## Background

Survey teams and marine biologists need to record underwater sound away from the noise of their own boat. We build instruments to order for such customers, one or a few at a time, about 40 a year. We need a passive tow fish with its own digital hydrophone, towed on the cable that also carries power and data. It is a premium instrument: quiet running and reliability come before price, but 40 a year must bear any tooling.

## Goals

- Run at least 8 m deep at 6 knots, the top towing speed, with 110 m of cable out.
- Tow level and straight, without rattles that the hydrophone would hear.
- Record from 10 Hz to 200 kHz, send the data up the cable, and keep recording for 8 hours if the line fails.
- Let the crew shift the tow point and the sensor along the body on deck, with hand tools, and take the sensor off for separate use.

## Constraints

- At most 1.6 m long, 400 mm wide and 400 mm high, without the cable.
- At most 12 kg in air, so that one person can launch it.
- Snatch load of 1,200 N from the cable; steady pull up to 400 N.
- The hydrophone stays dry at 200 m (20 bar, IP68).
- Supply of 24 V DC from the deck box, 3 W at most, charging included.
- The tow cable is 8 mm in diameter. It ends in a moulded eight-contact wet-mate plug with a 22 mm locking sleeve, which can't be taken off.
- Months of use in sea water, and stowage in the sun at up to 50 °C.
- We turn, mill, weld and assemble in-house. Suppliers cover sheet cutting, castings, mouldings, extrusions, printed parts, coatings, circuit boards and marine connectors.

## Design

**What pulls it down, and what keeps it straight**

The cable matters more than the fish. At 6 knots (3.09 m/s), a metre of 8 mm cable lying across the flow drags with ½ × 1025 × 1.2 × 0.008 × 3.09² = 47 N. The fish must therefore be heavy in water for its size, yet stay under 12 kg in air. A wing would pull deeper, but it also adds cable pull and a surface that can flutter beside a hydrophone. I choose a slender, flooded body that sinks by weight alone.

A plastic tube weighs almost nothing under water and would need about 4 kg of lead. A stainless pipe puts that weight into the structure. A 2 inch pipe with a 1.65 mm wall gives 3.1 kg over 1,260 mm. The 2½ inch pipe, 73 mm outside with a 2.1 mm wall, gives 4.6 kg after its openings are cut, so I take that, in 316. An acetal nose and tail bring the length to 101 + 1,260 + 39 = 1,400 mm.

Snatch hardly troubles the pipe. If half of the 1,200 N acted 0.5 m from the tow point, the moment would be 300 N·m. Over a section modulus of 8,060 mm³ that is 37 MPa. The cable slot underneath leaves more than half of the modulus, so the nominal stress stays below 75 MPa, against a yield of about 200 MPa.

Three fins at 120° steady the fish equally in every direction; a fourth would only add parts. Each has about 0.025 m² outside its root strips, centred more than 600 mm behind the tow hole. They are routed from 5 mm HDPE, which bends when the fish hits the boat. Dragged fully broadside at 6 knots, a fin takes 4.9 kPa × 0.0254 m² × 1.2 = 150 N. With a 67 mm lever that is 12 MPa at the strips, about half of yield.

The fins will get broken, so they are bolted on between acetal strips. A 2.1 mm wall is too thin for a useful M4 thread. Six screws for each fin therefore pass through the wall into a loose 316 nut bar inside, which can be replaced.

**Trim on deck**

One tow eye would fix the trim for good. A rail with 19 holes at 21 mm pitch lets the crew correct it: with about 70 N of weight in water, one hole changes the moment by 1.5 N·m. The same holes locate the hydrophone brackets. The rail is 6 mm plate, laser-cut. Bolting it on would leave a long crevice for sea water, so one unbroken weld runs round its foot. Two shallow tenons hold it in line. Their pockets leave 1.2 mm of wall on the inside, and the weld shuts them off outside.

Above a hole, 7.75 mm of plate remains. Tear-out is 1,200 / (2 × 7.75 × 6) = 13 MPa. A sideways snatch is worse. With the cable leaning 27°, 545 N acts up to 64 mm above the rail's foot, which is 35 N·m. Spread over 200 mm of pipe wall on both sides, it bends the wall to about 120 MPa. A cable that leans further over loads it more; that case must still be worked out, and the foot widened if the wall would yield. The fish can roll with the pull, so I expect less in use, but this joint needs a pull test.

A half-cylinder of stainless steel, 2.0 kg with its stem, lies low behind the nose. I estimate that it brings the flooded balance point under the fourth hole from the front. In air the balance point lies about 60 mm further aft, so the fish enters the water tail first. By the same estimate it levels as the hull floods.

**Holding a hydrophone without noise**

The 48 mm hydrophone would fit inside the pipe, but the steel would shade it. I sling it 71 mm below the hull's axis, with 10.5 mm of water between. Two acetal brackets, each a figure of eight 25 mm thick, slide over the nose and along the rail. Rubber liners isolate the case, and rubber grommets fill the rail's holes round the upper screws.

Acetal creeps, so a plain screw would slacken. Each M6 screw instead tightens hard onto a steel sleeve, while a rubber washer under the sleeve's flange, squeezed from 5 to 3.8 mm, presses the lugs together. The grip then depends on the rubber and not on the torque. I estimate 800 N of holding friction against about 5 N of drag.

At the tow pin, two shouldered acetal washers line the hole and the shackle's jaw, so the pin never knocks on the rail. The grip's eye still lies steel on steel in the bow, and only the pull keeps it quiet: it needs a plastic liner, which isn't in the model yet. A 7 kN shackle and a wire cable grip that breaks at 5 kN are bought.

The cable below the grip stays slack. It enters the hull at the upper starboard side, leaves underneath, loops aft and comes forward to the hydrophone; a strap holds both legs. The plug's sleeve sets the openings: 27.4 mm and 30.4 mm wide inside their rubber edging.

**Keeping 200 m of water out**

The hull floods; only the hydrophone is sealed. Its case is turned acetal, with a threaded cap and two O-rings at each end. Its thinnest loaded wall, 3.2 mm over the seal bore, sees 2 × 2 × 23.2² / (23.2² − 20²) = 15.6 MPa at 20 bar. The rear cap is acetal. The front cap is titanium like the base of the bought element, so the two make no galvanic pair. A relief valve lets gas out if the cell fails.

For 200 kHz the converter takes 512,000 samples a second at 24 bits, or 1.54 MB/s. Eight hours fill 44 GB, so a 64 GB card fits. An 18650 cell holds 3.6 × 3.4 = 12.2 Wh, which allows less than 1.5 W for eight hours, since recording stops when the cell is down to 3.4 V. A printed nylon chassis carries the cell and three boards. It is screwed to the rear cap and meets the element through a coaxial plug on the axis, so screwing on the front cap twists no wire.

**Building it, and getting at it**

At 40 a year, moulds don't pay. The round plastic pieces are turned, and brackets and strips are milled. The welded hull is straightened, pickled, passivated and coated before anything plastic goes on. Pipe bores vary, so each spigot is turned 0.7 mm under its own pipe. Growth at 50 °C takes up 0.19 mm of that and soaking 0.27 mm, so 0.24 mm stays. At 0.5 mm only 0.04 mm would be left, less than turning may take up.

The fins go on first, while the tail is open for the nut bars. Tail and nose follow, then the brackets, then the hydrophone, which has been closed and vacuum-tested on the bench. The shackle and cable come last. On deck, the brackets' two lower screws and the plug free the hydrophone.

**Against the brief**

- Length 1,400 mm of 1,600, width 344 mm and height 313 mm of 400 each: met.
- Mass: about 10 kg of the 12 allowed, met.
- Snatch load: rail, pipe, shackle and grip hold by calculation; the sideways case is to be worked out beyond 27° of lean, and tested.
- Steady pull of 400 N: a third of that load, so below 75 / 3 = 25 MPa as the pipe bends, and about 120 / 3 = 40 MPa in its wall with the cable leaning 27° sideways: met.
- Depth: I estimate 9 m at 6 knots and 18 m when slow; to be tested at sea. If it runs shallower than 8 m at 6 knots, the keel weight must grow.
- Level, straight and quiet towing: to be tested, once the grip's eye has its liner.
- 200 m: the case's 15.6 MPa is about a quarter of acetal's yield of 65 MPa; each hydrophone is to be pressure-tested.
- 10 Hz to 200 kHz: within the element's rating and the sampling rate; to be tested.
- Data link: missed so far. 110 m is beyond the 100 m that standard Ethernet allows. Both ends need long-reach transceivers that carry 1.54 × 8 = 12.3 Mbit/s over the whole cable. They have still to be chosen and tried on the tow cable, and the draw of the one in the hydrophone must fit into the 3 W.
- 3 W: the charger is set to 0.1 A, so it takes 5 V × 0.1 A = 0.5 W from its 5 V supply. The rest is estimated at just under 2 W, which makes just under 2.5 W before the long-reach transceiver's extra draw; to be tested. At 0.25 A the charger would take 1.25 W, which is too much. The price is a full charge that takes about a day and a half; the buyer hasn't agreed to that yet.
- Eight hours: holds only if recording averages well below 1.5 W; to be tested. At the nearly 2 W above, the cell would last only about six hours even if drained completely, and recording stops before that, at 3.4 V. The processor therefore shuts the data link down when the line fails, which has to save more than half a watt; if it doesn't, a second cell and a longer case are needed.
- Tow point and sensor set on deck with hand tools: met in the rail's free holes. Both brackets must stay ahead of the cable's entry, though, so the sensor moves aft by two holes (42 mm) at most, and by one with the shackle in the fourth. Whether that will do is still to be asked; if not, the entry must move aft.
- Sensor taken off for separate use: met, with two screws and the plug undone.
- Moulded plug: its 22 mm sleeve should pass both openings in a straight line, but I estimate less than 1 mm to spare, which proves nothing yet; to be tested, and the openings enlarged if it jams.
- Stowage at 50 °C: a soaked spigot keeps 0.7 − 0.19 − 0.27 = 0.24 mm of play by calculation; to be tested.
- Sea water: to be tested. Crevices remain under the strips and brackets, so the fish must be rinsed, and a sealant or a more resistant steel chosen before release.
- Cost: not costed; bought parts and hours have yet to be priced.

Two further weak spots stay. The clamp sleeves are stressed to about 220 MPa at 4 N·m, so that torque must be kept. Annealed 316 yields at about 200 MPa, so they must be made of stronger, cold-drawn bar. The brackets pass the coated hull with little play, so a thick coat would jam them: it must stay under 0.4 / 2 = 0.2 mm.

The model that follows doesn't contain the long-reach transceivers yet. Please hold back the hydrophone's release until its data link and power are settled.

design.py (build123d, millimetres) builds the pieces and their assembly, and ends with product, the parts list, where each made piece names the folder of its shop programs. Its other words: bodies: what moves as one, the first standing still; joins: how the copies of a body hold; joints: a tree, each at 0 in the pose drawn; holds_by: the pair that keeps a setting, or hand, or load; stops: copies that meet at the end of a range; cables: drawn only; order: each copy with the way it comes from, and how far; show: about six seconds of the product at work; stands: false if it is held, hung or bolted down; slack: loose by nature, but captive; along: threaded on before the wire is fixed; in_place: wound, tied or threaded where it sits; yearly: how many are made in a year; spec: the ratings, loads, sizes and flows of such a product. Part 1 of 2:

FILE: design.py
"""Tubular tow fish with a smart hydrophone. x runs forward from the aft end of the hull tube."""

import math

from build123d import *


# ---- Hull: 2 1/2 inch pipe
HULL_D, HULL_L = 73, 1260
HULL_WALL = 2.1  # schedule 5S
HULL_R, HULL_BORE = HULL_D / 2, HULL_D - 2 * HULL_WALL
ENTRY_X, ENTRY_ROLL = 618, 45  # cable entry; a roll is measured from the top toward -y
ENTRY_D = 29
EXIT_X, EXIT_L = 567, 75  # cable exit underneath
EXIT_W, EXIT_ROLL = 32, 186  # it reaches further round the side that lies opposite the entry
EDGING_T, EDGING_LIP = 0.8, 1.5
VENT_D, VENT_XS = 6, (270, 1222)  # on top: they let the air out as the hull floods
CLEAR = {2.5: 2.7, 3: 3.4, 4: 4.5, 6: 6.6}  # clearance holes
TAP_DRILL = {3: 2.5, 4: 3.3}
POCKET_R = 1.3  # the nut pockets have round corners
NUT_POCKET = {4: 7.4, 6: 10.4}  # across flats
HEAD_BORE = {4: 7.5, 6: 11}

# ---- Nose, tail cone and keel weight
SPIGOT_PLAY = 0.7  # each spigot is turned this much under the measured bore of its pipe; 30 K of warmth takes up 0.19 of it, and soaking 0.27 at most
SPIGOT_D, SPIGOT_L, SPIGOT_LEAD = HULL_BORE - SPIGOT_PLAY, 30, 1
CAP_SCREW_X, CAP_SCREW_ROLLS = 5, (90, 210, 330)  # from the tube's ends; drawn up in turn to 0.3 N m, the three screws centre the spigot
NOSE_L = 39
NOSE_SCREW_HEAD, NOSE_SCREW_HEAD_H = 5.5, 1.65  # ISO 14581 M3; the heads lie flush, so the brackets slide over them
COUNTERSINK_D, COUNTERSINK_HOLE = 6.3, 3.6  # their seats in the hull: ISO 15065, on a coarse hole of ISO 273
NOSE_BORE, NOSE_BORE_END = 40, 22
KEEL_BOLT_X = 9
KEEL_BOLT_SEAT = 26
TAIL_L, TAIL_END_D = 101, 19
TAIL_ARC = (TAIL_L**2 + (HULL_R - TAIL_END_D / 2) ** 2) / (HULL_D - TAIL_END_D)  # tangent ogive
TAIL_DRAIN, TAIL_RECESS_D, TAIL_RECESS_L = 12, 34, 75
TAIL_INSERT_D, TAIL_INSERT_L, TAIL_INSERT_SUNK, TAIL_DRILL_DEPTH = 5, 8, 0.1, 12
TAIL_CROSS_X, TAIL_CROSS_D = -9, 6.5
KEEL_D, KEEL_L, KEEL_DISC = 64, 96, 24  # half cylinder, 2 clear of the narrowest pipe; with it the flooded fish hangs level from the tow hole
KEEL_STEM_D, KEEL_STEM_L, KEEL_EDGE = NOSE_BORE - 0.1, 50, 1
KEEL_TAP_DEPTH, KEEL_DRILL_DEPTH = 9.5, 11.5  # for the nose screws
LEAD = 0.5  # usual lead-in chamfer

# ---- Fins and root strips; heights are measured from the hull's axis
FIN_ROLLS = (0, 120, 240)
FIN_T, FIN_EDGE_R = 5, 2
FIN_ROOT, FIN_TIP = 37, 198
FIN_AFT, FIN_TIP_CHORD, FIN_SWEEP = -104, 158, 18  # trailing edge, from the strips' middle
FIN_AFT_R, FIN_FORE_R = 9, 20
STRIP_X, STRIP_RUN = 128, 200  # middle, and the distance between its round ends
STRIP_TOP, STRIP_TOP_R, STRIP_LEAN, STRIP_T = 57.5, 7.5, 22, 15
FIN_BOLT_XS, FIN_BOLT_Z = (-89, -16, 16, 89), 50.5
STRIP_SCREW_XS, STRIP_SCREW_Y = (-74, 0, 74), 10.5
FIN_BOLT_SEAT, STRIP_SCREW_SEAT = 5, 40.5
# The strips' screws run freely into a nut bar inside the hull, wet with locking compound, and are tightened to 0.4 N m: 500 N, or 14.5 MPa under each washer.
# That presses a disc spring flat, which keeps 200 N as the acetal creeps or cools; at 6 knots a fin pulls about 90 N on a screw.
STRIP_SCREWS = [(x, side * STRIP_SCREW_Y) for side in (1, -1) for x in STRIP_SCREW_XS]
STRIP_WASHER, STRIP_SPRING = (4.3, 8, 0.5), (4.2, 8, 0.4)  # bore, outside, thickness
STRIP_BORE = STRIP_WASHER[1] + 0.3
WALL_HOLE, WALL_HOLE_ROLL = 5.5, math.degrees(math.asin(STRIP_SCREW_Y / (HULL_R - HULL_WALL / 2)))  # square to the hull's wall; the screw passes it aslant
BAR_T, BAR_FLOOR, BAR_SPINE, BAR_ARM_L, BAR_ARM_W, BAR_BLEND = 6, 27.6, 4, 9, 29, 2  # the nut bar, with 4.4 of full thread in each hole

# ---- Tow rail
RAIL_X, RAIL_FOOT, RAIL_TOP = 630, HULL_R, 68
RAIL_T, RAIL_EDGE = 6, 1
RAIL_END_R, RAIL_TOE_R = 62, 25  # the two arcs of each oval end
HOLES, HOLE_PITCH, HOLE_D, HOLE_Z = 19, 21, 14.5, 53
HOLE_XS = [(k - (HOLES - 1) / 2) * HOLE_PITCH for k in range(HOLES)]
TENON_XS, TENON_L, TENON_H, TENON_LEAD = (-168, 168), 12, 0.7, 0.3  # they stand in blind pockets of the hull and hold the rail in line for welding
TENON_SLOT_L, TENON_SLOT_W, TENON_SLOT_DEPTH = TENON_L + RAIL_T, RAIL_T + 0.4, TENON_H + 0.2  # 1.2 of wall stays under them, and the weld closes them
TOW_HOLE, BRACKET_HOLES = 4, (7, 1)  # the settings, counted from the front

# ---- Hydrophone brackets
DROP = 71  # hull axis to hydrophone axis
BRACKET_T, BRACKET_EDGE_R = 25, 4
BRACKET_TOP, BRACKET_BOTTOM, BRACKET_LOW_SCREW = 65, -115, -105
BIG_RING_R, SMALL_RING_R, LUG_W, BRACKET_BLEND = 48, 31, 44, 5.5
BIG_BORE, SMALL_BORE = HULL_D + 0.4, 48.4  # the large bore is cut 0.4 over the bare pipe of its lot
RAIL_SLOT, SLIT = 13, 3  # the slot clears the rail's weld
# Each screw is tightened to 4 N m, hard against a steel sleeve that runs from its head to its nut. The acetal feels only the rubber spring under
# the sleeve's flange: about 210 N, which is 6 MPa under the nut and less in the rings, and which outlasts creep and swelling.
CLAMP_SLEEVE_D, CLAMP_SLEEVE_BORE, CLAMP_SLEEVE_L, CLAMP_FLANGE_D, CLAMP_FLANGE_T, CLAMP_EDGE = 7.7, 6.1, 25.2, 14, 1.5, 0.1
CLAMP_SPRING_T, CLAMP_SQUEEZE = 5, 1.2  # the rubber's free thickness, and its squeeze; it is drawn squeezed, without its bulge
CLAMP_HOLE, CLAMP_BORE, CLAMP_NUT_SEAT = CLAMP_SLEEVE_D + 0.2, CLAMP_FLANGE_D + 2, 12  # the rubber has room to bulge
CLAMP_CLOSING = {HOLE_Z: 1.1, BRACKET_LOW_SCREW: 0.6}  # how far each pair of lugs closes until sleeve and nut meet; the bracket is drawn unbent
CLAMP_SEATS = {z: CLAMP_SLEEVE_L + closing - CLAMP_NUT_SEAT - CLAMP_SPRING_T + CLAMP_SQUEEZE for z, closing in CLAMP_CLOSING.items()}  # for the rubber springs
GROMMET_D, GROMMET_T, GROMMET_BORE = 17, 12, 8  # it fills the rail's hole round the sleeve, and the room between rail and closed lugs

# ---- Shackle (3/8 inch bow pattern), washers and cable grip
SHACKLE_ANGLE, TOW_ANGLE = 50, 45
SHACKLE_SWING = (-23, 98)  # until the grip's eye lies on the rail
GRIP_SWING = {"tilt": [-27, 27], "lean": [-54, 136], "turn": [-33, 33]}  # sideways, fore and aft, and about the cable, until it meets bow, hull or rail
TOW_LOAD = 1200  # newtons: three times the highest pull of such a body
PIN_D, PIN_THREAD, JAW, BOW_BAR, BOW_REACH, BOW_R = 11, 10, 17, 9, 47, 17.5
SHACKLE_EYE_D, SHACKLE_EYE_T = 23, 9.6
WASHER_D, WASHER_T, WASHER_NECK_D, WASHER_NECK_L, WASHER_BORE = 21, 5, HOLE_D - 0.2, RAIL_T / 2 - 0.1, PIN_D + 0.2
WASHER_EDGE = 0.3
TAB_OUT, TAB_D, TAB_T, TAB_HOLE = 9, 15, 5, 4.4  # the pin's head
MOUSING_WIRE, MOUSING_X, MOUSING_L = 0.8, 17, 26.5
CABLE_D, GRIP_OFFSET, GRIP_WIRE = 8, 4.5, 2.5
MESH_D, MESH_PITCH, MESH_ROWS, MOUTH_D, MOUTH_X, MESH_START, MESH_END = 13.5, 11.4, 19, 18, 38, 66, 290
TAPE_X, TAPE_L, TAPE_D, CABLE_END = 279, 18, 17.5, 354
STRAP_X, STRAP_W, STRAP_T, STRAP_BOTTOM = 475, 14, 1.5, -90

# ---- Hydrophone; x runs forward from the rear cap's end face
PHONE_X, CASE_D = 662, 48
REAR_CAP_L, CASE_L, COLLAR_L = 18, 153, 9
CASE_END = REAR_CAP_L + CASE_L
REAR_END_D, REAR_CONE_D, REAR_CONE_L = 27, 44, 8
BAND_D, BAND_L, BAND_RAMP = 46.4, 38, 1
LABEL_X, LABEL_L = 68, 52
LABEL_T, LABEL_TIGHT = 0.15, 0.08
SPANNER_D, SPANNER_DEPTH = 3, 3
CASE_BORE, SEAL_BORE, SEAL_L = 37.5, 40, 12.5
CAP_THREAD, CAP_PITCH, CASE_THREAD_END, RELIEF_W = 39, 1.5, 24, 3  # M39 x 1.5
PLUG_L, PLUG_LAND = 23, 11.5  # each cap's spigot, and its sealing part
LAND_D, LAND_EDGE = SEAL_BORE - 0.1, 0.3
CASE_RELIEF_D, SEAL_LEAD = CAP_THREAD + 0.4, (1.6, 0.6)  # the O-rings' lead-in, along and across
SEAL_XS, GROOVE_D, GROOVE_W, SEAL_RING = (3.9, 8.4), 36.8, 2.8, (36.5, 2)
BULKHEAD_THREAD, BULKHEAD_PITCH, REAR_WALL, REAR_CAVITY = 11.11, 1.27, 7.5, 23  # 7/16-20 UNF
BULKHEAD_NUT_FLATS, BULKHEAD_NUT_H = 15.9, 4
VALVE_THREAD, VALVE_STEM, VALVE_HEAD_D, VALVE_HEAD_H, VALVE_PORT = 4, 8, 7.2, 3.4, 2  # relief valve
VALVE_ROLL, VALVE_POCKET_D, VALVE_SEAT = 270, 7.5, 20  # it lies sunk in the rear cap's port side
ELEMENT_THREAD, ELEMENT_PITCH, FRONT_WALL, FRONT_CAVITY = 16, 1.5, 17, 22  # M16 x 1.5
BASE_D, BASE_END_D, BASE_L, BASE_EDGE_R = 38, 27.5, 18.5, 2
BASE_SPANNER_X, BASE_SPANNER_R = 6, 17.3  # two pin holes, by which the element is tightened to 12 N m against the front cap's, metal on metal
BOOT_D, BOOT_TIP_D, BOOT_L = 23.5, 13.5, 89.5
POST_D, POST_L, PIEZO_D, PIEZO_L = 6, 66, 10, 12
SLEEVE_D, SLEEVE_L, SLEEVE_THREAD, CONNECTOR_D, NECK_D, CONNECTOR_END = 22, 43, 16, 15.5, 13, -124

# ---- Electronics in the hydrophone
# The chassis is screwed to the rear cap and meets the element only through a coaxial plug on the axis, so no turning cap or case twists a wire.
CHASSIS_D, FLANGE_T, DECK_Z, CHASSIS_FLOOR = CASE_BORE - 0.5, 3, 1.5, -15.5
CHASSIS_AFT, CHASSIS_END = REAR_CAP_L + PLUG_L, CASE_END - PLUG_L - 1
PILOT_L, PILOT_PLAY = 3, 0.3
CHASSIS_SCREW_R, CHASSIS_SCREW_ROLLS = 15, (60, -60)
CAP_INSERT_D, CAP_INSERT_L, CAP_INSERT_HOLE = 4, 6, 7
WELL_W, WELL_END, WELL_FLOOR = 19, 52, -9  # the open way for the leads at the chassis' aft end
CHANNEL_W = 10.4  # for the cell's lead, and for the coaxial plug's nut
COAX_X, COAX_THREAD, COAX_PITCH, COAX_SHANK, COAX_TAIL = 158, 6, 0.75, 7, 8.5  # the coaxial plug's flange lies on the chassis' front face
COAX_PIN_D, COAX_REACH, JACK_DEPTH, JACK_SEAL, COAX_LEAD_D, COAX_BEND = 4, 10, 5, 3, 1.13, 3.5  # the pin goes 4 into the jack
CELL_D, CELL_L, CELL_X, CELL_Z, CELL_PLAY = 18.4, 68, 63.5, -8.7, 0.6
PCB_T, PCB_CORNER, STACK = 1.6, 1.5, 7
UPPER_Z = DECK_Z + PCB_T + STACK
PROCESSOR_SPAN, STORAGE_SPAN, CONDITIONING_SPAN = (46, 141, 34), (53, 93, 26), (94, 141, 26)  # from, to, width
POST_XS, POST_Y = (57, 137), 9
MEZZANINE_XS, MEZZANINE_SOCKET_H = (88, 99), 4.5
SOCKET_DEPTH, SOCKET_H, SOCKET_PITCH, PLUG_OUT, PLUG_IN, PLUG_TIGHT = 4.25, 4.05, 1.25, 3.25, 3, 0.04  # JST GH, top entry, latching
LINE_SOCKET, CELL_SOCKET, ELEMENT_SOCKET = (49.2, -4.2), (49.2, 7.3), (136, 3)
UFL_D, UFL_BASE, UFL_H, UFL_MATED, UFL_TAIL = 2, 0.35, 1.25, 2.4, 3  # U.FL
CAN_X, CAN_L, CAN_W, CAN_H, CAN_T = 126.3, 12.7, 13.66, 2.54, 0.2  # the screen over the preamplifier
HOLDER_X, HOLDER_L, HOLDER_W, HOLDER_H = 70, 14.5, 13.6, 1.9
CARD_L, CARD_W, CARD_T, CARD_OUT, CARD_Z = 15, 11, 0.8, 1.3, 0.8  # microSD
CELL_LEAD_Y, CELL_LEAD_Z = 3, -7
WIRE_D, WIRE_BEND = 0.75, 2.5

# ---- Pose
AXIS_Z = -BRACKET_BOTTOM
TOW_X = RAIL_X + HOLE_XS[-TOW_HOLE]
BRACKET_XS = [RAIL_X + HOLE_XS[-k] for k in BRACKET_HOLES]

FROM_BASE = (Align.CENTER, Align.CENTER, Align.MIN)
FROM_TOP = (Align.CENTER, Align.CENTER, Align.MAX)


def radial(x, roll, r):
    """A place on the round of a piece that lies along x, with its z pointing outward."""
    return Rot(roll, 0, 0) * Pos(x, 0, r)


def half_section(*points):
    """The sketch (x, radius) of a piece that is revolved about x."""
    with BuildSketch(mode=Mode.PRIVATE) as section:
        Polygon(*points, align=None)
    return section.sketch


def nut_pocket(thread):
    """A hexagon with milled corners, its flats toward x."""
    with BuildSketch(mode=Mode.PRIVATE) as pocket:
        RegularPolygon(NUT_POCKET[thread] / 2, 6, major_radius=False, rotation=30)
        fillet(pocket.vertices(), POCKET_R)
    return pocket.sketch


def drill_point(d):
    return d / 2 / math.tan(math.radians(59))


def blind_hole(d, depth, core=None, core_depth=None):
    """What a drill, and a tap after it, take out below z = 0."""
    core, core_depth = core or d, core_depth or depth
    with BuildPart(mode=Mode.PRIVATE) as hole:
        with BuildSketch(Plane.XZ):
            step = [(d / 2, -depth), (core / 2, -depth)] if core < d else []
            Polygon((0, 1), (d / 2, 1), *step, (core / 2, -core_depth), (0, -core_depth - drill_point(core)), align=None)
        revolve(axis=Axis.Z)
    return hole.part


# ======================================================================= hull


NOSE_SCREW_SEATS = [radial(-CAP_SCREW_X, roll, HULL_R) for roll in CAP_SCREW_ROLLS]
WALL_HOLES = [(STRIP_X + x, roll + side * WALL_HOLE_ROLL) for roll in FIN_ROLLS for side in (1, -1) for x in STRIP_SCREW_XS]


def make_hull_tube():
    with BuildPart() as tube:
        revolve(half_section((0, HULL_BORE / 2), (HULL_L, HULL_BORE / 2), (HULL_L, HULL_R), (0, HULL_R)), Axis.X)
        with BuildSketch(Plane(radial(EXIT_X, EXIT_ROLL, 0))):
            SlotOverall(EXIT_L, EXIT_W)
        extrude(amount=HULL_D, mode=Mode.SUBTRACT)
        with BuildSketch(Plane.XY.offset(HULL_R - TENON_SLOT_DEPTH)):
            with Locations([(RAIL_X + x, 0) for x in TENON_XS]):
                SlotOverall(TENON_SLOT_L, TENON_SLOT_W)
        extrude(amount=HULL_D, mode=Mode.SUBTRACT)
        holes = [(radial(ENTRY_X, ENTRY_ROLL, 0), ENTRY_D)]
        holes += [(radial(x, 0, 0), VENT_D) for x in VENT_XS]
        holes += [(radial(CAP_SCREW_X, roll, 0), CLEAR[4]) for roll in CAP_SCREW_ROLLS]
        holes += [(radial(HULL_L - CAP_SCREW_X, roll, 0), COUNTERSINK_HOLE) for roll in CAP_SCREW_ROLLS]
        holes += [(radial(x, roll, 0), WALL_HOLE) for x, roll in WALL_HOLES]
        for d in sorted({d for _, d in holes}):
            with Locations([place for place, size in holes if size == d]):
                Cylinder(d / 2, HULL_D, align=FROM_BASE, mode=Mode.SUBTRACT)
        with Locations([radial(HULL_L - CAP_SCREW_X, roll, HULL_R + 1) for roll in CAP_SCREW_ROLLS]):
            Cone(0, COUNTERSINK_D / 2 + 1, COUNTERSINK_D / 2 + 1, align=FROM_TOP, mode=Mode.SUBTRACT)
    return tube.part


def edging(opening):
    """An L-section strip that keeps the cable off an opening's steel edge; it is flush outside, so the brackets slide over it"""
    with BuildPart() as strip:
        with BuildSketch(Plane.YZ):
            Circle(HULL_R)
            Circle(HULL_BORE / 2 - EDGING_T, mode=Mode.SUBTRACT)
        extrude(amount=EXIT_L, both=True)
        extrude(offset(opening, EDGING_LIP, mode=Mode.PRIVATE), amount=HULL_D, mode=Mode.INTERSECT)
        extrude(offset(opening, -EDGING_T, mode=Mode.PRIVATE), amount=HULL_D, mode=Mode.SUBTRACT)
        with BuildPart(mode=Mode.SUBTRACT):
            with BuildSketch(Plane.YZ):
                Circle(HULL_R)
                Circle(HULL_BORE / 2, mode=Mode.SUBTRACT)
            extrude(amount=EXIT_L, both=True)
            extrude(opening, amount=HULL_D, mode=Mode.SUBTRACT)
    return strip.part


def make_entry_grommet():
    with BuildSketch() as opening:
        Circle(ENTRY_D / 2)
    return edging(opening.sketch)


def make_exit_grommet():
    with BuildSketch() as opening:
        SlotOverall(EXIT_L, EXIT_W)
    return edging(opening.sketch)


def make_nose():
    r, end, bore = SPIGOT_D / 2, -SPIGOT_L, NOSE_BORE / 2
    with BuildPart() as nose:
        with BuildSketch():
            with BuildLine():
                Polyline((NOSE_L, 0), (NOSE_BORE_END, 0), (NOSE_BORE_END, bore), (end + LEAD, bore), (end, bore + LEAD), (end, r - SPIGOT_LEAD),
                         (end + SPIGOT_LEAD, r), (0, r), (0, HULL_R), (NOSE_L - HULL_R, HULL_R))
                CenterArc((NOSE_L - HULL_R, 0), HULL_R, 0, 90)
            make_face()
        revolve(axis=Axis.X)
        with Locations([radial(-CAP_SCREW_X, roll, 0) for roll in CAP_SCREW_ROLLS]):
            Cylinder(CLEAR[3] / 2, HULL_R, align=FROM_BASE, mode=Mode.SUBTRACT)
        with Locations(radial(KEEL_BOLT_X, -90, 0)):
            Cylinder(CLEAR[6] / 2, HULL_D, mode=Mode.SUBTRACT)
        with Locations(radial(KEEL_BOLT_X, -90, KEEL_BOLT_SEAT)):
            Cylinder(HEAD_BORE[6] / 2, HULL_R, align=FROM_BASE, mode=Mode.SUBTRACT)
        extrude(radial(KEEL_BOLT_X, 90, KEEL_BOLT_SEAT) * nut_pocket(6), amount=HULL_R, mode=Mode.SUBTRACT)
    return nose.part


def make_tail_cone():
    r, recess, floor = SPIGOT_D / 2, TAIL_RECESS_D / 2, SPIGOT_L - TAIL_RECESS_L
    with BuildPart() as tail:
        with BuildSketch():
            with BuildLine():
                Polyline((-TAIL_L, TAIL_END_D / 2), (-TAIL_L, TAIL_DRAIN / 2), (floor, TAIL_DRAIN / 2), (floor, recess), (SPIGOT_L, recess),
                         (SPIGOT_L, r - SPIGOT_LEAD), (SPIGOT_L - SPIGOT_LEAD, r), (0, r), (0, HULL_R))
                TangentArc((0, HULL_R), (-TAIL_L, TAIL_END_D / 2), tangent=(-1, 0))
            make_face()
        revolve(axis=Axis.X)
        with Locations(radial(TAIL_CROSS_X, 90, 0)):
            Cylinder(TAIL_CROSS_D / 2, HULL_D, mode=Mode.SUBTRACT)
        hole = blind_hole(TAIL_INSERT_D, TAIL_DRILL_DEPTH)
        with Locations([radial(CAP_SCREW_X, roll, r) for roll in CAP_SCREW_ROLLS]):
            add(hole, mode=Mode.SUBTRACT)
    return tail.part


KEEL_HOLES = [radial(SPIGOT_L - CAP_SCREW_X, roll, KEEL_STEM_D / 2) for roll in CAP_SCREW_ROLLS]


def make_keel_weight():
    """Its origin is the shoulder that stops on the nose's spigot. The nose screws go into its stem, and so clamp hull, nose and weight together."""
    r, stem = KEEL_D / 2, KEEL_STEM_D / 2
    with BuildPart() as keel:
        revolve(half_section((-KEEL_L, 0), (-KEEL_L, r), (0, r), (0, stem), (KEEL_STEM_L, stem), (KEEL_STEM_L, 0)), Axis.X)
        rims = keel.edges().filter_by(GeomType.CIRCLE)
        chamfer([*rims.group_by(SortBy.RADIUS)[-1], rims.sort_by(Axis.X)[-1]], KEEL_EDGE)
        with Locations((-KEEL_DISC, 0, 0)):
            Box(KEEL_L, KEEL_D + 2, KEEL_D, align=(Align.MAX, Align.CENTER, Align.MIN), mode=Mode.SUBTRACT)
        with Locations(radial(SPIGOT_L + KEEL_BOLT_X, 90, 0)):
            Cylinder(CLEAR[6] / 2, KEEL_D, mode=Mode.SUBTRACT)
        tapped = blind_hole(3, KEEL_TAP_DEPTH, TAP_DRILL[3], KEEL_DRILL_DEPTH)
        with Locations(KEEL_HOLES):
            add(tapped, mode=Mode.SUBTRACT)
    return keel.part


# ======================================================================= fins


def fin_outline():
    fore = FIN_AFT + FIN_TIP_CHORD
    with BuildSketch(mode=Mode.PRIVATE) as outline:
        Polygon((FIN_AFT, FIN_ROOT), (fore + (FIN_TIP - FIN_ROOT) * math.tan(math.radians(FIN_SWEEP)), FIN_ROOT), (fore, FIN_TIP), (FIN_AFT, FIN_TIP), align=None)
        fillet(outline.vertices().group_by(Axis.Y)[-1].sort_by(Axis.X)[0], FIN_AFT_R)
        fillet(outline.vertices().group_by(Axis.Y)[-1].sort_by(Axis.X)[-1], FIN_FORE_R)
    return outline.sketch


def make_fin():
    """It lies flat, with its span along y."""
    with BuildPart() as fin:
        extrude(fin_outline(), amount=FIN_T / 2, both=True)
        rims = fin.edges().group_by(Axis.Z)
        fillet([e for e in rims[0] + rims[-1] if e.center().Y > FIN_ROOT + 1], FIN_EDGE_R)
        with Locations([(x, FIN_BOLT_Z) for x in FIN_BOLT_XS]):
            Hole(CLEAR[4] / 2)
    return fin.part


def strip_with(pocket):
    """A strip for the +y side of an upright fin; turned end for end it fits the other side."""
    with BuildPart() as strip:
        with BuildSketch(Plane.XY.offset(STRIP_TOP)):
            SlotCenterToCenter(STRIP_RUN, 2 * STRIP_TOP_R)
        extrude(amount=-(STRIP_TOP - HULL_R + 6), taper=-STRIP_LEAN)
        with Locations((0, FIN_T / 2, 0)):
            Box(2 * STRIP_RUN, STRIP_T, 2 * STRIP_TOP + 2, align=(Align.CENTER, Align.MIN, Align.CENTER), mode=Mode.INTERSECT)
        Cylinder(HULL_R, 2 * STRIP_RUN, rotation=(0, 90, 0), mode=Mode.SUBTRACT)
        with Locations([(x, STRIP_SCREW_Y, STRIP_SCREW_SEAT) for x in STRIP_SCREW_XS]):
            Cylinder(STRIP_BORE / 2, STRIP_TOP, align=FROM_BASE, mode=Mode.SUBTRACT)
            Cylinder(CLEAR[4] / 2, STRIP_TOP, mode=Mode.SUBTRACT)
        seats = [Pos(x, FIN_BOLT_SEAT, FIN_BOLT_Z) * Rot(-90, 0, 0) for x in FIN_BOLT_XS]
        with Locations(seats):
            Cylinder(CLEAR[4] / 2, STRIP_T, mode=Mode.SUBTRACT)
        for seat in seats:
            extrude(seat * pocket, amount=STRIP_T, mode=Mode.SUBTRACT)
    return strip.part


def make_root_strip():
    with BuildSketch() as counterbore:
        Circle(HEAD_BORE[4] / 2)
    return strip_with(counterbore.sketch)


def make_nut_strip():
    return strip_with(nut_pocket(4))


def nut_bar_outline():
    with BuildSketch(mode=Mode.PRIVATE) as outline:
        Rectangle(STRIP_SCREW_XS[-1] - STRIP_SCREW_XS[0], BAR_SPINE)
        with Locations([(x, 0) for x in STRIP_SCREW_XS]):
            Rectangle(BAR_ARM_L, BAR_ARM_W)
        fillet(outline.vertices(), BAR_BLEND)
    return outline.sketch


def make_nut_bar():
    """It lies in the hull under a fin. Its three arms bear on the bore round the six screws, and the spine stands clear so that it is rinsed"""
    with BuildPart() as bar:
        extrude(Plane.XY.offset(BAR_FLOOR) * nut_bar_outline(), amount=BAR_T)
        Cylinder(HULL_BORE / 2, STRIP_RUN, rotation=(0, 90, 0), mode=Mode.INTERSECT)
        with Locations(STRIP_SCREWS):
            Cylinder(4 / 2, HULL_R, align=FROM_BASE, mode=Mode.SUBTRACT)
    return bar.part


# ======================================================================= rail and brackets


def rail_outline():
    crown = Vector(HOLE_XS[-1], RAIL_TOP - RAIL_END_R)
    toe = Vector(crown.X + math.sqrt((RAIL_END_R - RAIL_TOE_R) ** 2 - (RAIL_FOOT - crown.Y) ** 2), RAIL_FOOT)
    blend = crown + (toe - crown).normalized() * RAIL_END_R
    with BuildSketch(mode=Mode.PRIVATE) as outline:
        with BuildLine():
            RadiusArc((crown.X, RAIL_TOP), blend, RAIL_END_R)
            RadiusArc(blend, (toe.X + RAIL_TOE_R, RAIL_FOOT), RAIL_TOE_R)
            mirror(about=Plane.YZ)
            Line((-crown.X, RAIL_TOP), (crown.X, RAIL_TOP))
            Line((-toe.X - RAIL_TOE_R, RAIL_FOOT), (toe.X + RAIL_TOE_R, RAIL_FOOT))
        make_face()
    return outline.sketch


def rail_blank():
    with BuildSketch(mode=Mode.PRIVATE) as blank:
        add(rail_outline())
        with Locations([(x, RAIL_FOOT) for x in TENON_XS]):
            Rectangle(TENON_L, TENON_H, align=(Align.CENTER, Align.MAX))
        chamfer(blank.vertices().group_by(Axis.Y)[0], TENON_LEAD)
    return blank.sketch


def make_tow_rail():
    with BuildPart() as rail:
        extrude(Plane.XZ * rail_blank(), amount=RAIL_T / 2, both=True)
        rims = rail.edges().group_by(Axis.Y)
        chamfer([e for e in rims[0] + rims[-1] if e.center().Z > RAIL_FOOT + 1], RAIL_EDGE)
        with Locations([Pos(x, 0, HOLE_Z) * Rot(90, 0, 0) for x in HOLE_XS]):
            Cylinder(HOLE_D / 2, RAIL_T, mode=Mode.SUBTRACT)
        chamfer([e for e in rail.edges().filter_by(GeomType.CIRCLE) if e.is_closed], LEAD)
    return rail.part


def bracket_outline():
    with BuildSketch(mode=Mode.PRIVATE) as outline:
        Circle(BIG_RING_R)
        Rectangle(LUG_W, BRACKET_TOP, align=(Align.CENTER, Align.MIN))
        with Locations((0, -DROP)):
            Circle(SMALL_RING_R)
            Rectangle(LUG_W, -BRACKET_BOTTOM - DROP, align=(Align.CENTER, Align.MAX))
        fillet(outline.vertices().filter_by(lambda v: abs(v.Y) > 1 and abs(v.Y + DROP) > 1), BRACKET_BLEND)
    return outline.sketch


def make_bracket():
    with BuildPart() as bracket:
        extrude(Plane.YZ * bracket_outline(), amount=BRACKET_T / 2, both=True)
        rims = bracket.edges().group_by(Axis.X)
        fillet(rims[0] + rims[-1], BRACKET_EDGE_R)
        Cylinder(BIG_BORE / 2, BRACKET_T, rotation=(0, 90, 0), mode=Mode.SUBTRACT)
        with Locations((0, 0, -DROP)):
            Cylinder(SMALL_BORE / 2, BRACKET_T, rotation=(0, 90, 0), mode=Mode.SUBTRACT)
        chamfer([e for e in bracket.edges().filter_by(GeomType.CIRCLE) if e.is_closed], LEAD)
        Box(BRACKET_T + 2, RAIL_SLOT, BRACKET_TOP + 1, align=FROM_BASE, mode=Mode.SUBTRACT)
        with Locations((0, 0, -DROP)):
            Box(BRACKET_T + 2, SLIT, DROP, align=FROM_TOP, mode=Mode.SUBTRACT)
        for z, seat in CLAMP_SEATS.items():
            with Locations(Pos(0, seat, z) * Rot(-90, 0, 0)):
                Cylinder(CLAMP_HOLE / 2, 2 * LUG_W, mode=Mode.SUBTRACT)
                Cylinder(CLAMP_BORE / 2, LUG_W, align=FROM_BASE, mode=Mode.SUBTRACT)
            extrude(Pos(0, -CLAMP_NUT_SEAT, z) * Rot(90, 0, 0) * nut_pocket(6), amount=LUG_W, mode=Mode.SUBTRACT)
    return bracket.part


def make_clamp_sleeve():
    """Its origin is the flange's underside. It is washer and stop for a bracket's screw"""
    bore, tube, flange, edge = CLAMP_SLEEVE_BORE / 2, CLAMP_SLEEVE_D / 2, CLAMP_FLANGE_D / 2, CLAMP_EDGE
    with BuildPart() as sleeve:
        revolve(Plane.ZX * half_section((-CLAMP_SLEEVE_L, bore), (-CLAMP_SLEEVE_L, tube - edge), (edge - CLAMP_SLEEVE_L, tube), (0, tube), (0, flange - edge), (edge, flange),
                                        (CLAMP_FLANGE_T - edge, flange), (CLAMP_FLANGE_T, flange - edge), (CLAMP_FLANGE_T, bore + LEAD), (CLAMP_FLANGE_T - LEAD, bore)), Axis.Z)
    return sleeve.part


def make_rail_grommet():
    with BuildPart() as grommet:
        Cylinder(GROMMET_D / 2, GROMMET_T)
        fillet(grommet.edges().filter_by(GeomType.CIRCLE), 1.5)
        Cylinder(GROMMET_D, RAIL_T, mode=Mode.SUBTRACT)
        Cylinder(HOLE_D / 2, RAIL_T)
        Hole(GROMMET_BORE / 2)
    return grommet.part


# ======================================================================= tow joint


def make_shackle_washer():
    """The neck lines the rail's hole and the flange the shackle's jaw, so that steel never knocks on steel."""
    bore, neck, edge = WASHER_BORE / 2, WASHER_NECK_D / 2, WASHER_EDGE
    with BuildPart() as washer:
        revolve(half_section((-WASHER_T, bore + edge), (-WASHER_T + edge, bore), (WASHER_NECK_L - edge, bore), (WASHER_NECK_L, bore + edge),
                             (WASHER_NECK_L, neck - LEAD), (WASHER_NECK_L - LEAD, neck), (0, neck), (0, WASHER_D / 2),
                             (-WASHER_T + LEAD, WASHER_D / 2), (-WASHER_T, WASHER_D / 2 - LEAD)), Axis.X)
    return washer.part


def make_shackle_bow():
    """The pin lies along y; the bow points along x. The eye at -y is tapped."""
    leg, waist_r = (JAW + SHACKLE_EYE_T) / 2, 10
    centre = Vector(BOW_REACH - BOW_R, 0)
    waist = Vector(centre.X - math.sqrt((BOW_R + waist_r) ** 2 - (leg + waist_r) ** 2), leg + waist_r)
    turn = centre + (waist - centre).normalized() * BOW_R
    with BuildPart() as bow:
        with Locations([Pos(0, side * leg, 0) * Rot(90, 0, 0) for side in (1, -1)]):
            Cylinder(SHACKLE_EYE_D / 2, SHACKLE_EYE_T)
        fillet(bow.edges().filter_by(GeomType.CIRCLE), 2.5)
        with BuildLine() as path:
            Line((PIN_D * 0.6, leg), (waist.X, leg))
            TangentArc((waist.X, leg), turn, tangent=(1, 0))
            ThreePointArc(turn, (BOW_REACH, 0), (turn.X, -turn.Y))
            TangentArc((waist.X, -leg), (turn.X, -turn.Y), tangent=(1, 0))
            Line((waist.X, -leg), (PIN_D * 0.6, -leg))
        with BuildSketch(Plane.YZ.offset(PIN_D * 0.6)):
            with Locations((leg, 0)):
                Circle(BOW_BAR / 2)
        sweep(path=path.wire())
        Cylinder(PIN_THREAD / 2, 2 * JAW + SHACKLE_EYE_T, rotation=(90, 0, 0), mode=Mode.SUBTRACT)
        Cylinder(PIN_D / 2 + 0.2, JAW + SHACKLE_EYE_T, rotation=(-90, 0, 0), align=FROM_BASE, mode=Mode.SUBTRACT)
    return bow.part


PIN_L = JAW + 2 * SHACKLE_EYE_T + 1


def make_shackle_pin():
    with BuildPart() as pin:
        Cylinder(PIN_THREAD / 2, PIN_L, align=FROM_TOP)
        chamfer(pin.edges().sort_by(Axis.Z)[0], 1)
        Cylinder(PIN_D / 2, JAW + SHACKLE_EYE_T, align=FROM_TOP)
        Cylinder(8, 3, align=FROM_BASE)
        with BuildSketch(Plane.XZ):  # the tab that the fingers turn, with a hole for the mousing wire
            with Locations((0, TAB_OUT)):
                Circle(TAB_D / 2)
                Circle(TAB_HOLE / 2, mode=Mode.SUBTRACT)
        extrude(amount=TAB_T / 2, both=True)
    return pin.part


def make_mousing_wire():
    """It ties the pin's tab to the bow's leg, so that the pin can't unscrew; several turns are drawn as one"""
    tab, leg = Vector(0, JAW / 2 + SHACKLE_EYE_T + TAB_OUT), Vector(MOUSING_X, (JAW + SHACKLE_EYE_T) / 2)
    along, height = (leg - tab).normalized(), BOW_BAR + MOUSING_WIRE
    plane = Plane(tab + along * (TAB_HOLE - MOUSING_WIRE) / 2, x_dir=along, z_dir=along.cross(Vector(0, 0, 1)))
    with BuildSketch(plane, mode=Mode.PRIVATE) as loop:
        RectangleRounded(MOUSING_L, height, (height - TAB_T) / 2, align=(Align.MIN, Align.CENTER))
    with BuildPart() as wire:
        path = loop.sketch.wire()
        with BuildSketch(Plane(path @ 0, z_dir=path % 0)):
            Circle(MOUSING_WIRE / 2)
        sweep(path=path)
    return wire.part


def make_cable_grip():
    """Its origin is the shackle's crown; the cable runs along x."""
    bore, mouth = CABLE_D / 2 + 0.1, MOUTH_D / 2
    with BuildPart(mode=Mode.PRIVATE) as mesh:  # the woven strands are one lattice
        revolve(half_section((MOUTH_X, mouth - 1.6), (MESH_START, bore - 0.6), (MESH_START, 0), (MESH_END, 0), (MESH_END, MESH_D / 2), (MESH_START, MESH_D / 2), (MOUTH_X, mouth)), Axis.X)
        with BuildSketch(Plane.YZ):  # eight strands bear on the cable
            RegularPolygon(bore, 8, major_radius=False, rotation=32.5)
        extrude(amount=MESH_END, mode=Mode.SUBTRACT)
        for shift, roll in ((0, 10), (0.5, 55)):
            with BuildSketch(Plane.XY.rotated((roll, 0, 0)).offset(-MOUTH_D), Plane.XY.rotated((roll + 90, 0, 0)).offset(-MOUTH_D)):
                with Locations([(MESH_START + (k + shift + 0.5) * MESH_PITCH, 0) for k in range(MESH_ROWS)]):
                    Polygon((-4.4, 0), (0, -2.3), (4.4, 0), (0, 2.3), align=None)
                with Locations((MOUTH_X + 11 + 18 * shift, 0)):
                    Polygon((-8, 0), (0, -3.2 + 2 * shift), (8, 0), (0, 3.2 - 2 * shift), align=None)
        extrude(amount=2 * MOUTH_D, mode=Mode.SUBTRACT)
    seat = BOW_BAR / 2 + GRIP_WIRE / 2 + 1.4
    with BuildPart() as grip:
        with BuildLine(Plane.XZ) as eye:
            tip = CenterArc((0, 0), seat, 155, 107)
            bulge = TangentArc(tip @ 0, (12, 15.2), tangent=-(tip % 0))
            TangentArc(bulge @ 1, (MOUTH_X - 7, 14.3), tangent=bulge % 1)
            TangentArc(tip @ 1, (MOUTH_X - 7, -6.2), tangent=tip % 1)
        wire = eye.wire()
        with BuildSketch(Plane(wire @ 0, z_dir=wire % 0)):
            Circle(GRIP_WIRE / 2)
        sweep(path=wire)
        with Locations([Plane(wire @ t, z_dir=wire % t * (2 * t - 1)) for t in (0, 1)]):  # swaged ferrules
            Cylinder(2, 10, align=FROM_BASE)
        with Locations((0, 0, GRIP_OFFSET)):
            add(mesh.part)
    return grip.part


def make_tape():
    with BuildPart() as tape:
        revolve(half_section((0, MESH_D / 2), (MESH_END - TAPE_X, MESH_D / 2), (MESH_END - TAPE_X, CABLE_D / 2), (TAPE_L, CABLE_D / 2),
                             (TAPE_L, TAPE_D / 2), (0, TAPE_D / 2)), Axis.X)
    return tape.part


def strap_outline(out):
    """What a taut band encloses round the rail, the hull and the cable's lower leg, grown by out."""
    rounds = [((0, -DROP), CABLE_D / 2), ((0, 0), HULL_R), ((RAIL_T / 2, RAIL_TOP), 0)]
    side = []
    for (a, ra), (b, rb) in zip(rounds, rounds[1:]):
        a, b = Vector(a), Vector(b)
        way = math.atan2((b - a).Y, (b - a).X) - math.acos((ra - rb) / (b - a).length)
        side += [p + Vector(math.cos(way), math.sin(way)) * (r + out) for p, r in ((a, ra), (b, rb))]
    with BuildSketch(mode=Mode.PRIVATE) as outline:
        with BuildLine():
            ThreePointArc((-side[0].X, side[0].Y), (0, -DROP - CABLE_D / 2 - out), side[0])
            for hand in (1, -1):
                p = [Vector(hand * q.X, q.Y) for q in side]
                Line(p[0], p[1])
                ThreePointArc(p[1], (hand * (HULL_R + out), 0), p[2])
                Line(p[2], p[3])
                Line(p[3], (hand * RAIL_T / 2, RAIL_TOP + out))
            Line((-RAIL_T / 2, RAIL_TOP + out), (RAIL_T / 2, RAIL_TOP + out))
        make_face()
    return outline.sketch


def make_strap():
    with BuildPart() as strap:
        extrude(Plane.YZ * strap_outline(STRAP_T), amount=STRAP_W / 2, both=True)
        with BuildSketch(Plane.YZ):  # the buckle is drawn in one with the band
            with Locations((0, STRAP_BOTTOM)):
                RectangleRounded(11, -STRAP_BOTTOM - DROP, 2, align=(Align.CENTER, Align.MIN))
        extrude(amount=STRAP_W / 2, both=True)
        extrude(Plane.YZ * strap_outline(0.03), amount=STRAP_W, both=True, mode=Mode.SUBTRACT)
    return strap.part


# ======================================================================= hydrophone housing


def spigot_profile():
    """(distance from the shoulder, radius) along a cap's spigot: two O-ring grooves, a relief and the thread."""
    land, root, thread = LAND_D / 2, GROOVE_D / 2, CAP_THREAD / 2
    points = [(0, land)]
    for x in SEAL_XS:
        points += [(x - GROOVE_W / 2, land), (x - GROOVE_W / 2, root), (x + GROOVE_W / 2, root), (x + GROOVE_W / 2, land)]
    return points + [(PLUG_LAND - LAND_EDGE, land), (PLUG_LAND, land - LAND_EDGE), (PLUG_LAND, root), (PLUG_LAND + RELIEF_W, root), (PLUG_LAND + RELIEF_W, thread),
                     (PLUG_L - (thread - root), thread), (PLUG_L, root)]


def make_hydrophone_case():
    """Both ends are alike; the origin is the middle."""
    end, seal, thread, relief = CASE_L / 2, SEAL_BORE / 2, CAP_THREAD / 2, CASE_RELIEF_D / 2
    half = [(end - BAND_L - BAND_RAMP, CASE_D / 2), (end - BAND_L, BAND_D / 2), (end, BAND_D / 2), (end, seal + SEAL_LEAD[1]), (end - SEAL_LEAD[0], seal),
            (end - SEAL_L, seal), (end - SEAL_L - (seal - thread), thread), (end - CASE_THREAD_END, thread), (end - CASE_THREAD_END, relief),
            (end - CASE_THREAD_END - RELIEF_W, relief), (end - CASE_THREAD_END - RELIEF_W, CASE_BORE / 2)]
    with BuildPart() as case:
        revolve(half_section(*half, *[(-x, r) for x, r in reversed(half)]), Axis.X)
    return case.part


REAR_SPANNER_HOLES = [radial((REAR_CONE_L + REAR_CAP_L) / 2, roll, CASE_D / 2) for roll in (0, 180)]
FRONT_SPANNER_HOLES = [radial(COLLAR_L / 2, roll, CASE_D / 2) for roll in (90, 270)]
CHASSIS_HOLES = [radial(CHASSIS_AFT, roll, CHASSIS_SCREW_R) * Rot(0, 90, 0) for roll in CHASSIS_SCREW_ROLLS]
VALVE_PLACE = radial((REAR_CONE_L + REAR_CAP_L) / 2, VALVE_ROLL, VALVE_SEAT)


def make_rear_cap():
    end, cavity, hole = REAR_CAP_L + PLUG_L, REAR_CAVITY / 2, BULKHEAD_THREAD / 2
    with BuildPart() as cap:
        revolve(half_section((0, hole), (0, REAR_END_D / 2), (REAR_CONE_L, REAR_CONE_D / 2), (REAR_CONE_L, CASE_D / 2 - LEAD), (REAR_CONE_L + LEAD, CASE_D / 2),
                             (REAR_CAP_L - LEAD, CASE_D / 2), (REAR_CAP_L, CASE_D / 2 - LEAD), *[(REAR_CAP_L + x, r) for x, r in spigot_profile()],
                             (end, cavity + LEAD), (end - LEAD, cavity), (REAR_WALL, cavity), (REAR_WALL, hole)), Axis.X)
        spanner = blind_hole(SPANNER_D, SPANNER_DEPTH)
        with Locations(REAR_SPANNER_HOLES):
            add(spanner, mode=Mode.SUBTRACT)
        for_insert = blind_hole(CAP_INSERT_D, CAP_INSERT_HOLE)
        with Locations(CHASSIS_HOLES):
            add(for_insert, mode=Mode.SUBTRACT)
        with Locations(VALVE_PLACE):
            Cylinder(VALVE_POCKET_D / 2, CASE_D / 2, align=FROM_BASE, mode=Mode.SUBTRACT)
            Cylinder(VALVE_THREAD / 2, VALVE_SEAT, align=FROM_TOP, mode=Mode.SUBTRACT)
    return cap.part


def make_front_cap():
    """Its origin is the shoulder that stops on the case."""
    cavity, hole, floor = FRONT_CAVITY / 2, ELEMENT_THREAD / 2, COLLAR_L - FRONT_WALL
    with BuildPart() as cap:
        revolve(half_section((COLLAR_L, hole), (COLLAR_L, CASE_D / 2 - LEAD), (COLLAR_L - LEAD, CASE_D / 2), (LEAD, CASE_D / 2), (0, CASE_D / 2 - LEAD),
                             *[(-x, r) for x, r in spigot_profile()], (-PLUG_L, cavity + LEAD), (-PLUG_L + LEAD, cavity), (floor, cavity), (floor, hole)), Axis.X)
        spanner = blind_hole(SPANNER_D, SPANNER_DEPTH)
        with Locations(FRONT_SPANNER_HOLES):
            add(spanner, mode=Mode.SUBTRACT)
    return cap.part


def band(bore, wall, length):
    with BuildPart() as ring:
        with BuildSketch(Plane.YZ):
            Circle(bore / 2 + wall)
            Circle(bore / 2, mode=Mode.SUBTRACT)
        extrude(amount=length / 2, both=True)
    return ring.part


def make_clamp_liner():  # damps the hull's noise on its way to the case
    return band(BAND_D, (SMALL_BORE - BAND_D) / 2, BRACKET_T)


def make_label():
    return band(CASE_D - LABEL_TIGHT, LABEL_T, LABEL_L)


def make_o_ring(bore, cord):
    with BuildPart() as ring:
        Torus((bore + cord) / 2, cord / 2)
    return ring.part


# ======================================================================= element and connector

ELEMENT_RING, BULKHEAD_RING, VALVE_RING, ELEMENT_STEM = (24, 2), (13, 1.5), (4, 1), 16  # face seals
BASE_SPANNER_HOLES = [radial(BASE_SPANNER_X, roll, BASE_SPANNER_R) for roll in (0, 180)]


def face_groove(ring, way):
    """The groove of a face seal that is squeezed by a fifth, in a face at x = 0."""
    bore, cord = ring
    inner, outer = bore / 2 - 0.18 * cord, bore / 2 + 1.18 * cord
    return [(0, inner), (way * 0.8 * cord, inner), (way * 0.8 * cord, outer), (0, outer)]


def make_element_base():
    """Its stem ends in a coaxial jack, whose outer contact is the titanium itself: the lead's screen and the circuit's tie to the sea"""
    stem, jack, floor = ELEMENT_THREAD / 2, COAX_PIN_D / 2, JACK_DEPTH - ELEMENT_STEM  # the jack's sealed insulator is drawn in one with it
    with BuildPart() as base:
        revolve(half_section((floor + JACK_SEAL, 1.5), (floor + JACK_SEAL, 0), (floor, 0), (floor, jack), (0.8 - ELEMENT_STEM, jack), (-ELEMENT_STEM, jack + 0.8), (-ELEMENT_STEM, stem - 1), (1 - ELEMENT_STEM, stem), (0, stem),
                             *face_groove(ELEMENT_RING, 1), (0, BASE_D / 2), (1.5, BASE_D / 2), (BASE_L, BASE_END_D / 2), (BASE_L, POST_D / 2),
                             (BASE_L + POST_L, POST_D / 2), (BASE_L + POST_L, 1.5)), Axis.X)
        fillet(base.edges().filter_by(GeomType.CIRCLE).filter_by(lambda e: math.isclose(e.radius, BASE_END_D / 2)), BASE_EDGE_R)
        spanner = blind_hole(SPANNER_D, SPANNER_DEPTH)
        with Locations(BASE_SPANNER_HOLES):
            add(spanner, mode=Mode.SUBTRACT)
    return base.part


def make_element_boot():
    tip, taper = BOOT_TIP_D / 2, math.atan2(BOOT_D - BOOT_TIP_D, 2 * BOOT_L - BOOT_TIP_D)
    shoulder = (BOOT_L - tip + tip * math.sin(taper), tip * math.cos(taper))
    with BuildPart() as boot:
        with BuildSketch():
            with BuildLine():
                Polyline((BOOT_L, 0), (POST_L + PIEZO_L, 0), (POST_L + PIEZO_L, PIEZO_D / 2), (POST_L, PIEZO_D / 2), (POST_L, POST_D / 2), (0, POST_D / 2), (0, BOOT_D / 2), shoulder)
                RadiusArc(shoulder, (BOOT_L, 0), tip)
            make_face()
        revolve(axis=Axis.X)
    return boot.part


def make_piezo():
    """A ceramic tube with a cap on each end."""
    with BuildPart() as piezo:
        revolve(half_section((0, 1), (0, PIEZO_D / 2), (PIEZO_L, PIEZO_D / 2), (PIEZO_L, 0), (PIEZO_L - 1, 0), (PIEZO_L - 1, PIEZO_D / 2 - 1), (1, PIEZO_D / 2 - 1), (1, 1)), Axis.X)
    return piezo.part

BULKHEAD_STEM, BULKHEAD_FLANGE, BULKHEAD_FACE, CONTACT_L, CONNECTOR_HEAD = 12.7, 6, -18, 8, -38  # Micro wet-mate series
BULKHEAD_RIM, BULKHEAD_FLATS = 2, 16  # the flange is round over its seal, and a hexagon behind
CONTACTS = [radial(BULKHEAD_FACE, roll, 4.3) * Rot(0, -90, 0) for roll in range(0, 315, 45)] + [Pos(BULKHEAD_FACE, 0, 0) * Rot(0, -90, 0)]  # the gap keys the plug


def make_bulkhead():
    stem, thread = BULKHEAD_THREAD / 2, SLEEVE_THREAD / 2
    with BuildPart() as bulkhead:
        revolve(half_section((BULKHEAD_STEM, 0), (BULKHEAD_STEM, stem - 0.8), (BULKHEAD_STEM - 0.8, stem), (0, stem), *face_groove(BULKHEAD_RING, -1), (0, 9.2),
                             (-BULKHEAD_RIM, 9.2), (-BULKHEAD_RIM, CONNECTOR_D / 2), (-BULKHEAD_FLANGE - 1, CONNECTOR_D / 2), (-BULKHEAD_FLANGE - 1, thread),
                             (BULKHEAD_FACE + 1, thread), (BULKHEAD_FACE + 1, CONNECTOR_D / 2), (BULKHEAD_FACE, CONNECTOR_D / 2), (BULKHEAD_FACE, 0)), Axis.X)
        with BuildSketch(Plane.YZ.offset(-BULKHEAD_FLANGE)):
            RegularPolygon(BULKHEAD_FLATS / 2, 6, major_radius=False)
            Circle(9, mode=Mode.INTERSECT)
        extrude(amount=BULKHEAD_FLANGE - BULKHEAD_RIM)
        with Locations(CONTACTS):
            Cylinder(0.9, CONTACT_L, align=FROM_BASE)
    return bulkhead.part


def make_relief_valve():
    """It lets gas out of the case and no water in."""
    stem, head, cord = VALVE_THREAD / 2, VALVE_HEAD_D / 2, VALVE_RING[1]
    with BuildPart() as valve:
        revolve(Plane.ZX * half_section((1 - VALVE_STEM, 0), (1 - VALVE_STEM, VALVE_PORT / 2), (-VALVE_STEM, VALVE_PORT / 2), (-VALVE_STEM, stem - 0.4), (0.4 - VALVE_STEM, stem), (0.8 * cord, stem),
                                        *face_groove(VALVE_RING, 1)[2:], (0, head), (VALVE_HEAD_H - 0.3, head), (VALVE_HEAD_H, head - 0.3), (VALVE_HEAD_H, 0)), Axis.Z)
        extrude(key_socket(KEY[VALVE_THREAD], VALVE_HEAD_H), amount=-2, mode=Mode.SUBTRACT)
    return valve.part


def make_cable_plug():
    with BuildPart() as plug:
        with BuildSketch():
            with BuildLine():
                Polyline((CONNECTOR_END, 7), (CONNECTOR_END, 0), (BULKHEAD_FACE, 0), (BULKHEAD_FACE, CONNECTOR_D / 2), (CONNECTOR_HEAD, CONNECTOR_D / 2),
                         (CONNECTOR_HEAD, NECK_D / 2), (-62, NECK_D / 2), (-64, 9.2))
                Spline((-64, 9.2), (-69, 9.7), (-85, 8.9), (-101, 9.7), (-112, 8.2), (CONNECTOR_END, 7))
            make_face()
        revolve(axis=Axis.X)
        with Locations(CONTACTS):
            Cylinder(0.9, CONTACT_L + 1, align=FROM_BASE, mode=Mode.SUBTRACT)
    return plug.part


def make_locking_sleeve():
    r = SLEEVE_D / 2
    with BuildPart() as sleeve:
        revolve(half_section((-0.5, 9.4), (-0.5, r), (-SLEEVE_L + LEAD, r), (-SLEEVE_L, r - LEAD), (-SLEEVE_L, NECK_D / 2 + 0.2), (CONNECTOR_HEAD, NECK_D / 2 + 0.2),
                             (CONNECTOR_HEAD, SLEEVE_THREAD / 2), (-BULKHEAD_FLANGE - 2, SLEEVE_THREAD / 2), (-BULKHEAD_FLANGE - 2, 9.4)), Axis.X)
    return sleeve.part


# ======================================================================= electronics, all

POSTS = [(x, side * POST_Y) for x in POST_XS for side in (1, -1)]
INSERT_D, INSERT_L = 3.5, 5


def make_chassis():
    """A cradle for the cell, with a deck for the boards, a flange that is screwed to the rear cap, and a nose that runs in the front cap's bore."""
    flange, trough, r = CHASSIS_AFT + FLANGE_T, CELL_D + CELL_PLAY, CHASSIS_D / 2
    start, pilot, nose = CHASSIS_AFT - PILOT_L, (REAR_CAVITY - PILOT_PLAY) / 2, (FRONT_CAVITY - PILOT_PLAY) / 2
    with BuildPart() as chassis:
        revolve(half_section((start, 0), (start, pilot - LEAD), (start + LEAD, pilot), (CHASSIS_AFT, pilot), (CHASSIS_AFT, r), (CHASSIS_END - 1, r), (CHASSIS_END, r - 1), (CHASSIS_END, 0)), Axis.X)
        with Locations((flange, 0, DECK_Z)):
            Box(CASE_L, CASE_D, CASE_D, align=(Align.MIN, Align.CENTER, Align.MIN), mode=Mode.SUBTRACT)
        with Locations((flange, 0, CHASSIS_FLOOR)):
            Box(CASE_L, CASE_D, CASE_D, align=(Align.MIN, Align.CENTER, Align.MAX), mode=Mode.SUBTRACT)
        revolve(half_section((CHASSIS_END - FLANGE_T, 0), (CHASSIS_END - FLANGE_T, nose), (COAX_X - 1, nose), (COAX_X, nose - 1), (COAX_X, 0)), Axis.X)
        with BuildSketch(Plane.YZ.offset(CELL_X - CELL_PLAY)):
            with Locations((0, CELL_Z + trough / 2)):
                SlotCenterToCenter(CELL_D, trough, rotation=90)
        extrude(amount=CELL_L + 2 * CELL_PLAY, mode=Mode.SUBTRACT)
        for aft, fore, width in ((start, WELL_END, WELL_W), (WELL_END, CELL_X, CHANNEL_W), (CHASSIS_END - FLANGE_T, COAX_X - FLANGE_T, CHANNEL_W)):  # open from above, so the leads are laid in
            with BuildSketch(Plane.YZ.offset(aft)):
                with Locations((0, WELL_FLOOR)):
                    RectangleRounded(width, CASE_D, 0.45 * width, align=(Align.CENTER, Align.MIN))
            extrude(amount=fore - aft, mode=Mode.SUBTRACT)
        with Locations(CHASSIS_HOLES):
            Cylinder(CLEAR[3] / 2, FLANGE_T, align=FROM_BASE, mode=Mode.SUBTRACT)
        with Locations(Pos(COAX_X, 0, 0) * Rot(0, 90, 0)):
            Cylinder(COAX_THREAD / 2 + 0.15, FLANGE_T, align=FROM_TOP, mode=Mode.SUBTRACT)
        with Locations([(x, y, DECK_Z) for x, y in POSTS]):
            Hole(INSERT_D / 2, INSERT_L + 1)
    return chassis.part


def make_coax_plug():
    """Its pin slides into the element's jack and turns freely there; the floating mount is drawn in one with it"""
    pin, shank = COAX_PIN_D / 2, COAX_THREAD / 2
    with BuildPart() as plug:
        revolve(half_section((-COAX_TAIL, 0), (-COAX_TAIL, 1.2), (-COAX_SHANK, 1.2), (-COAX_SHANK, shank - 0.4), (0.4 - COAX_SHANK, shank), (0, shank), (0, pin),
                             (COAX_REACH - LEAD, pin), (COAX_REACH, pin - LEAD), (COAX_REACH, 0)), Axis.X)
        extrude(Plane.YZ * key_socket(8, 0), amount=3)
    return plug.part


def bare_board(span):
    """In the hydrophone's x and y, with its underside at z = 0."""
    start, end, width = span
    with BuildPart() as board:
        with BuildSketch():
            with Locations(((start + end) / 2, 0)):
                RectangleRounded(end - start, width, PCB_CORNER)
            with Locations([p for p in POSTS if start < p[0] < end]):
                Circle(CLEAR[2.5] / 2, mode=Mode.SUBTRACT)
        extrude(amount=PCB_T)
    return board.part


def make_processor_board():
    return bare_board(PROCESSOR_SPAN)


def make_storage_board():
    return bare_board(STORAGE_SPAN)


def make_conditioning_board():
    return bare_board(CONDITIONING_SPAN)


def make_cell():
    with BuildPart() as cell:
        Cylinder(CELL_D / 2, CELL_L, rotation=(0, 90, 0), align=FROM_BASE)
        chamfer(cell.edges().filter_by(GeomType.CIRCLE), LEAD)
    return cell.part


def make_cell_pad():
    with BuildPart() as pad:
        Box(50, 6, 1.5, align=FROM_TOP)
    return pad.part


def make_mezzanine_socket():
    with BuildPart() as socket:
        Box(3.2, 6.8, MEZZANINE_SOCKET_H, align=FROM_BASE)
        with Locations((0, 0, MEZZANINE_SOCKET_H)), GridLocations(1.27, 1.27, 2, 5):
            Box(0.5, 0.5, 3.5, align=FROM_TOP, mode=Mode.SUBTRACT)
    return socket.part


def make_mezzanine_header():
    """It hangs under an upper board."""
    with BuildPart() as header:
        Box(3.4, 6.4, STACK - MEZZANINE_SOCKET_H, align=FROM_TOP)
        with GridLocations(1.27, 1.27, 2, 5):
            Box(0.46, 0.46, STACK - MEZZANINE_SOCKET_H + 3, align=FROM_TOP)
    return header.part


def plug_nose(ways, tight=0):
    """The section that a plug and its socket share; the rib keys it. The latch is left off"""
    with BuildSketch(Plane.XY.offset(SOCKET_H), mode=Mode.PRIVATE) as nose:
        Rectangle(2.6, ways * SOCKET_PITCH + 0.6 + tight)
        with Locations((0.8, 0)):
            Rectangle(1, ways * SOCKET_PITCH + 1.25 + tight)
    return nose.sketch


def make_socket(ways):
    """Its mouth faces up."""
    with BuildPart() as socket:
        Box(SOCKET_DEPTH, ways * SOCKET_PITCH + 3.25, SOCKET_H, align=FROM_BASE)
        extrude(plug_nose(ways), amount=-PLUG_IN, mode=Mode.SUBTRACT)
    return socket.part


def make_plug(ways):
    with BuildPart() as plug:
        with Locations((0, 0, SOCKET_H)):
            Box(SOCKET_DEPTH - 0.1, ways * SOCKET_PITCH + 1.75, PLUG_OUT, align=FROM_BASE)
        extrude(plug_nose(ways, PLUG_TIGHT), amount=-PLUG_IN)
    return plug.part


def make_element_socket():
    with BuildPart() as socket:
        Box(2.6, 2.6, UFL_BASE, align=FROM_BASE)
        Cylinder(UFL_D / 2, UFL_H, align=FROM_BASE)
    return socket.part
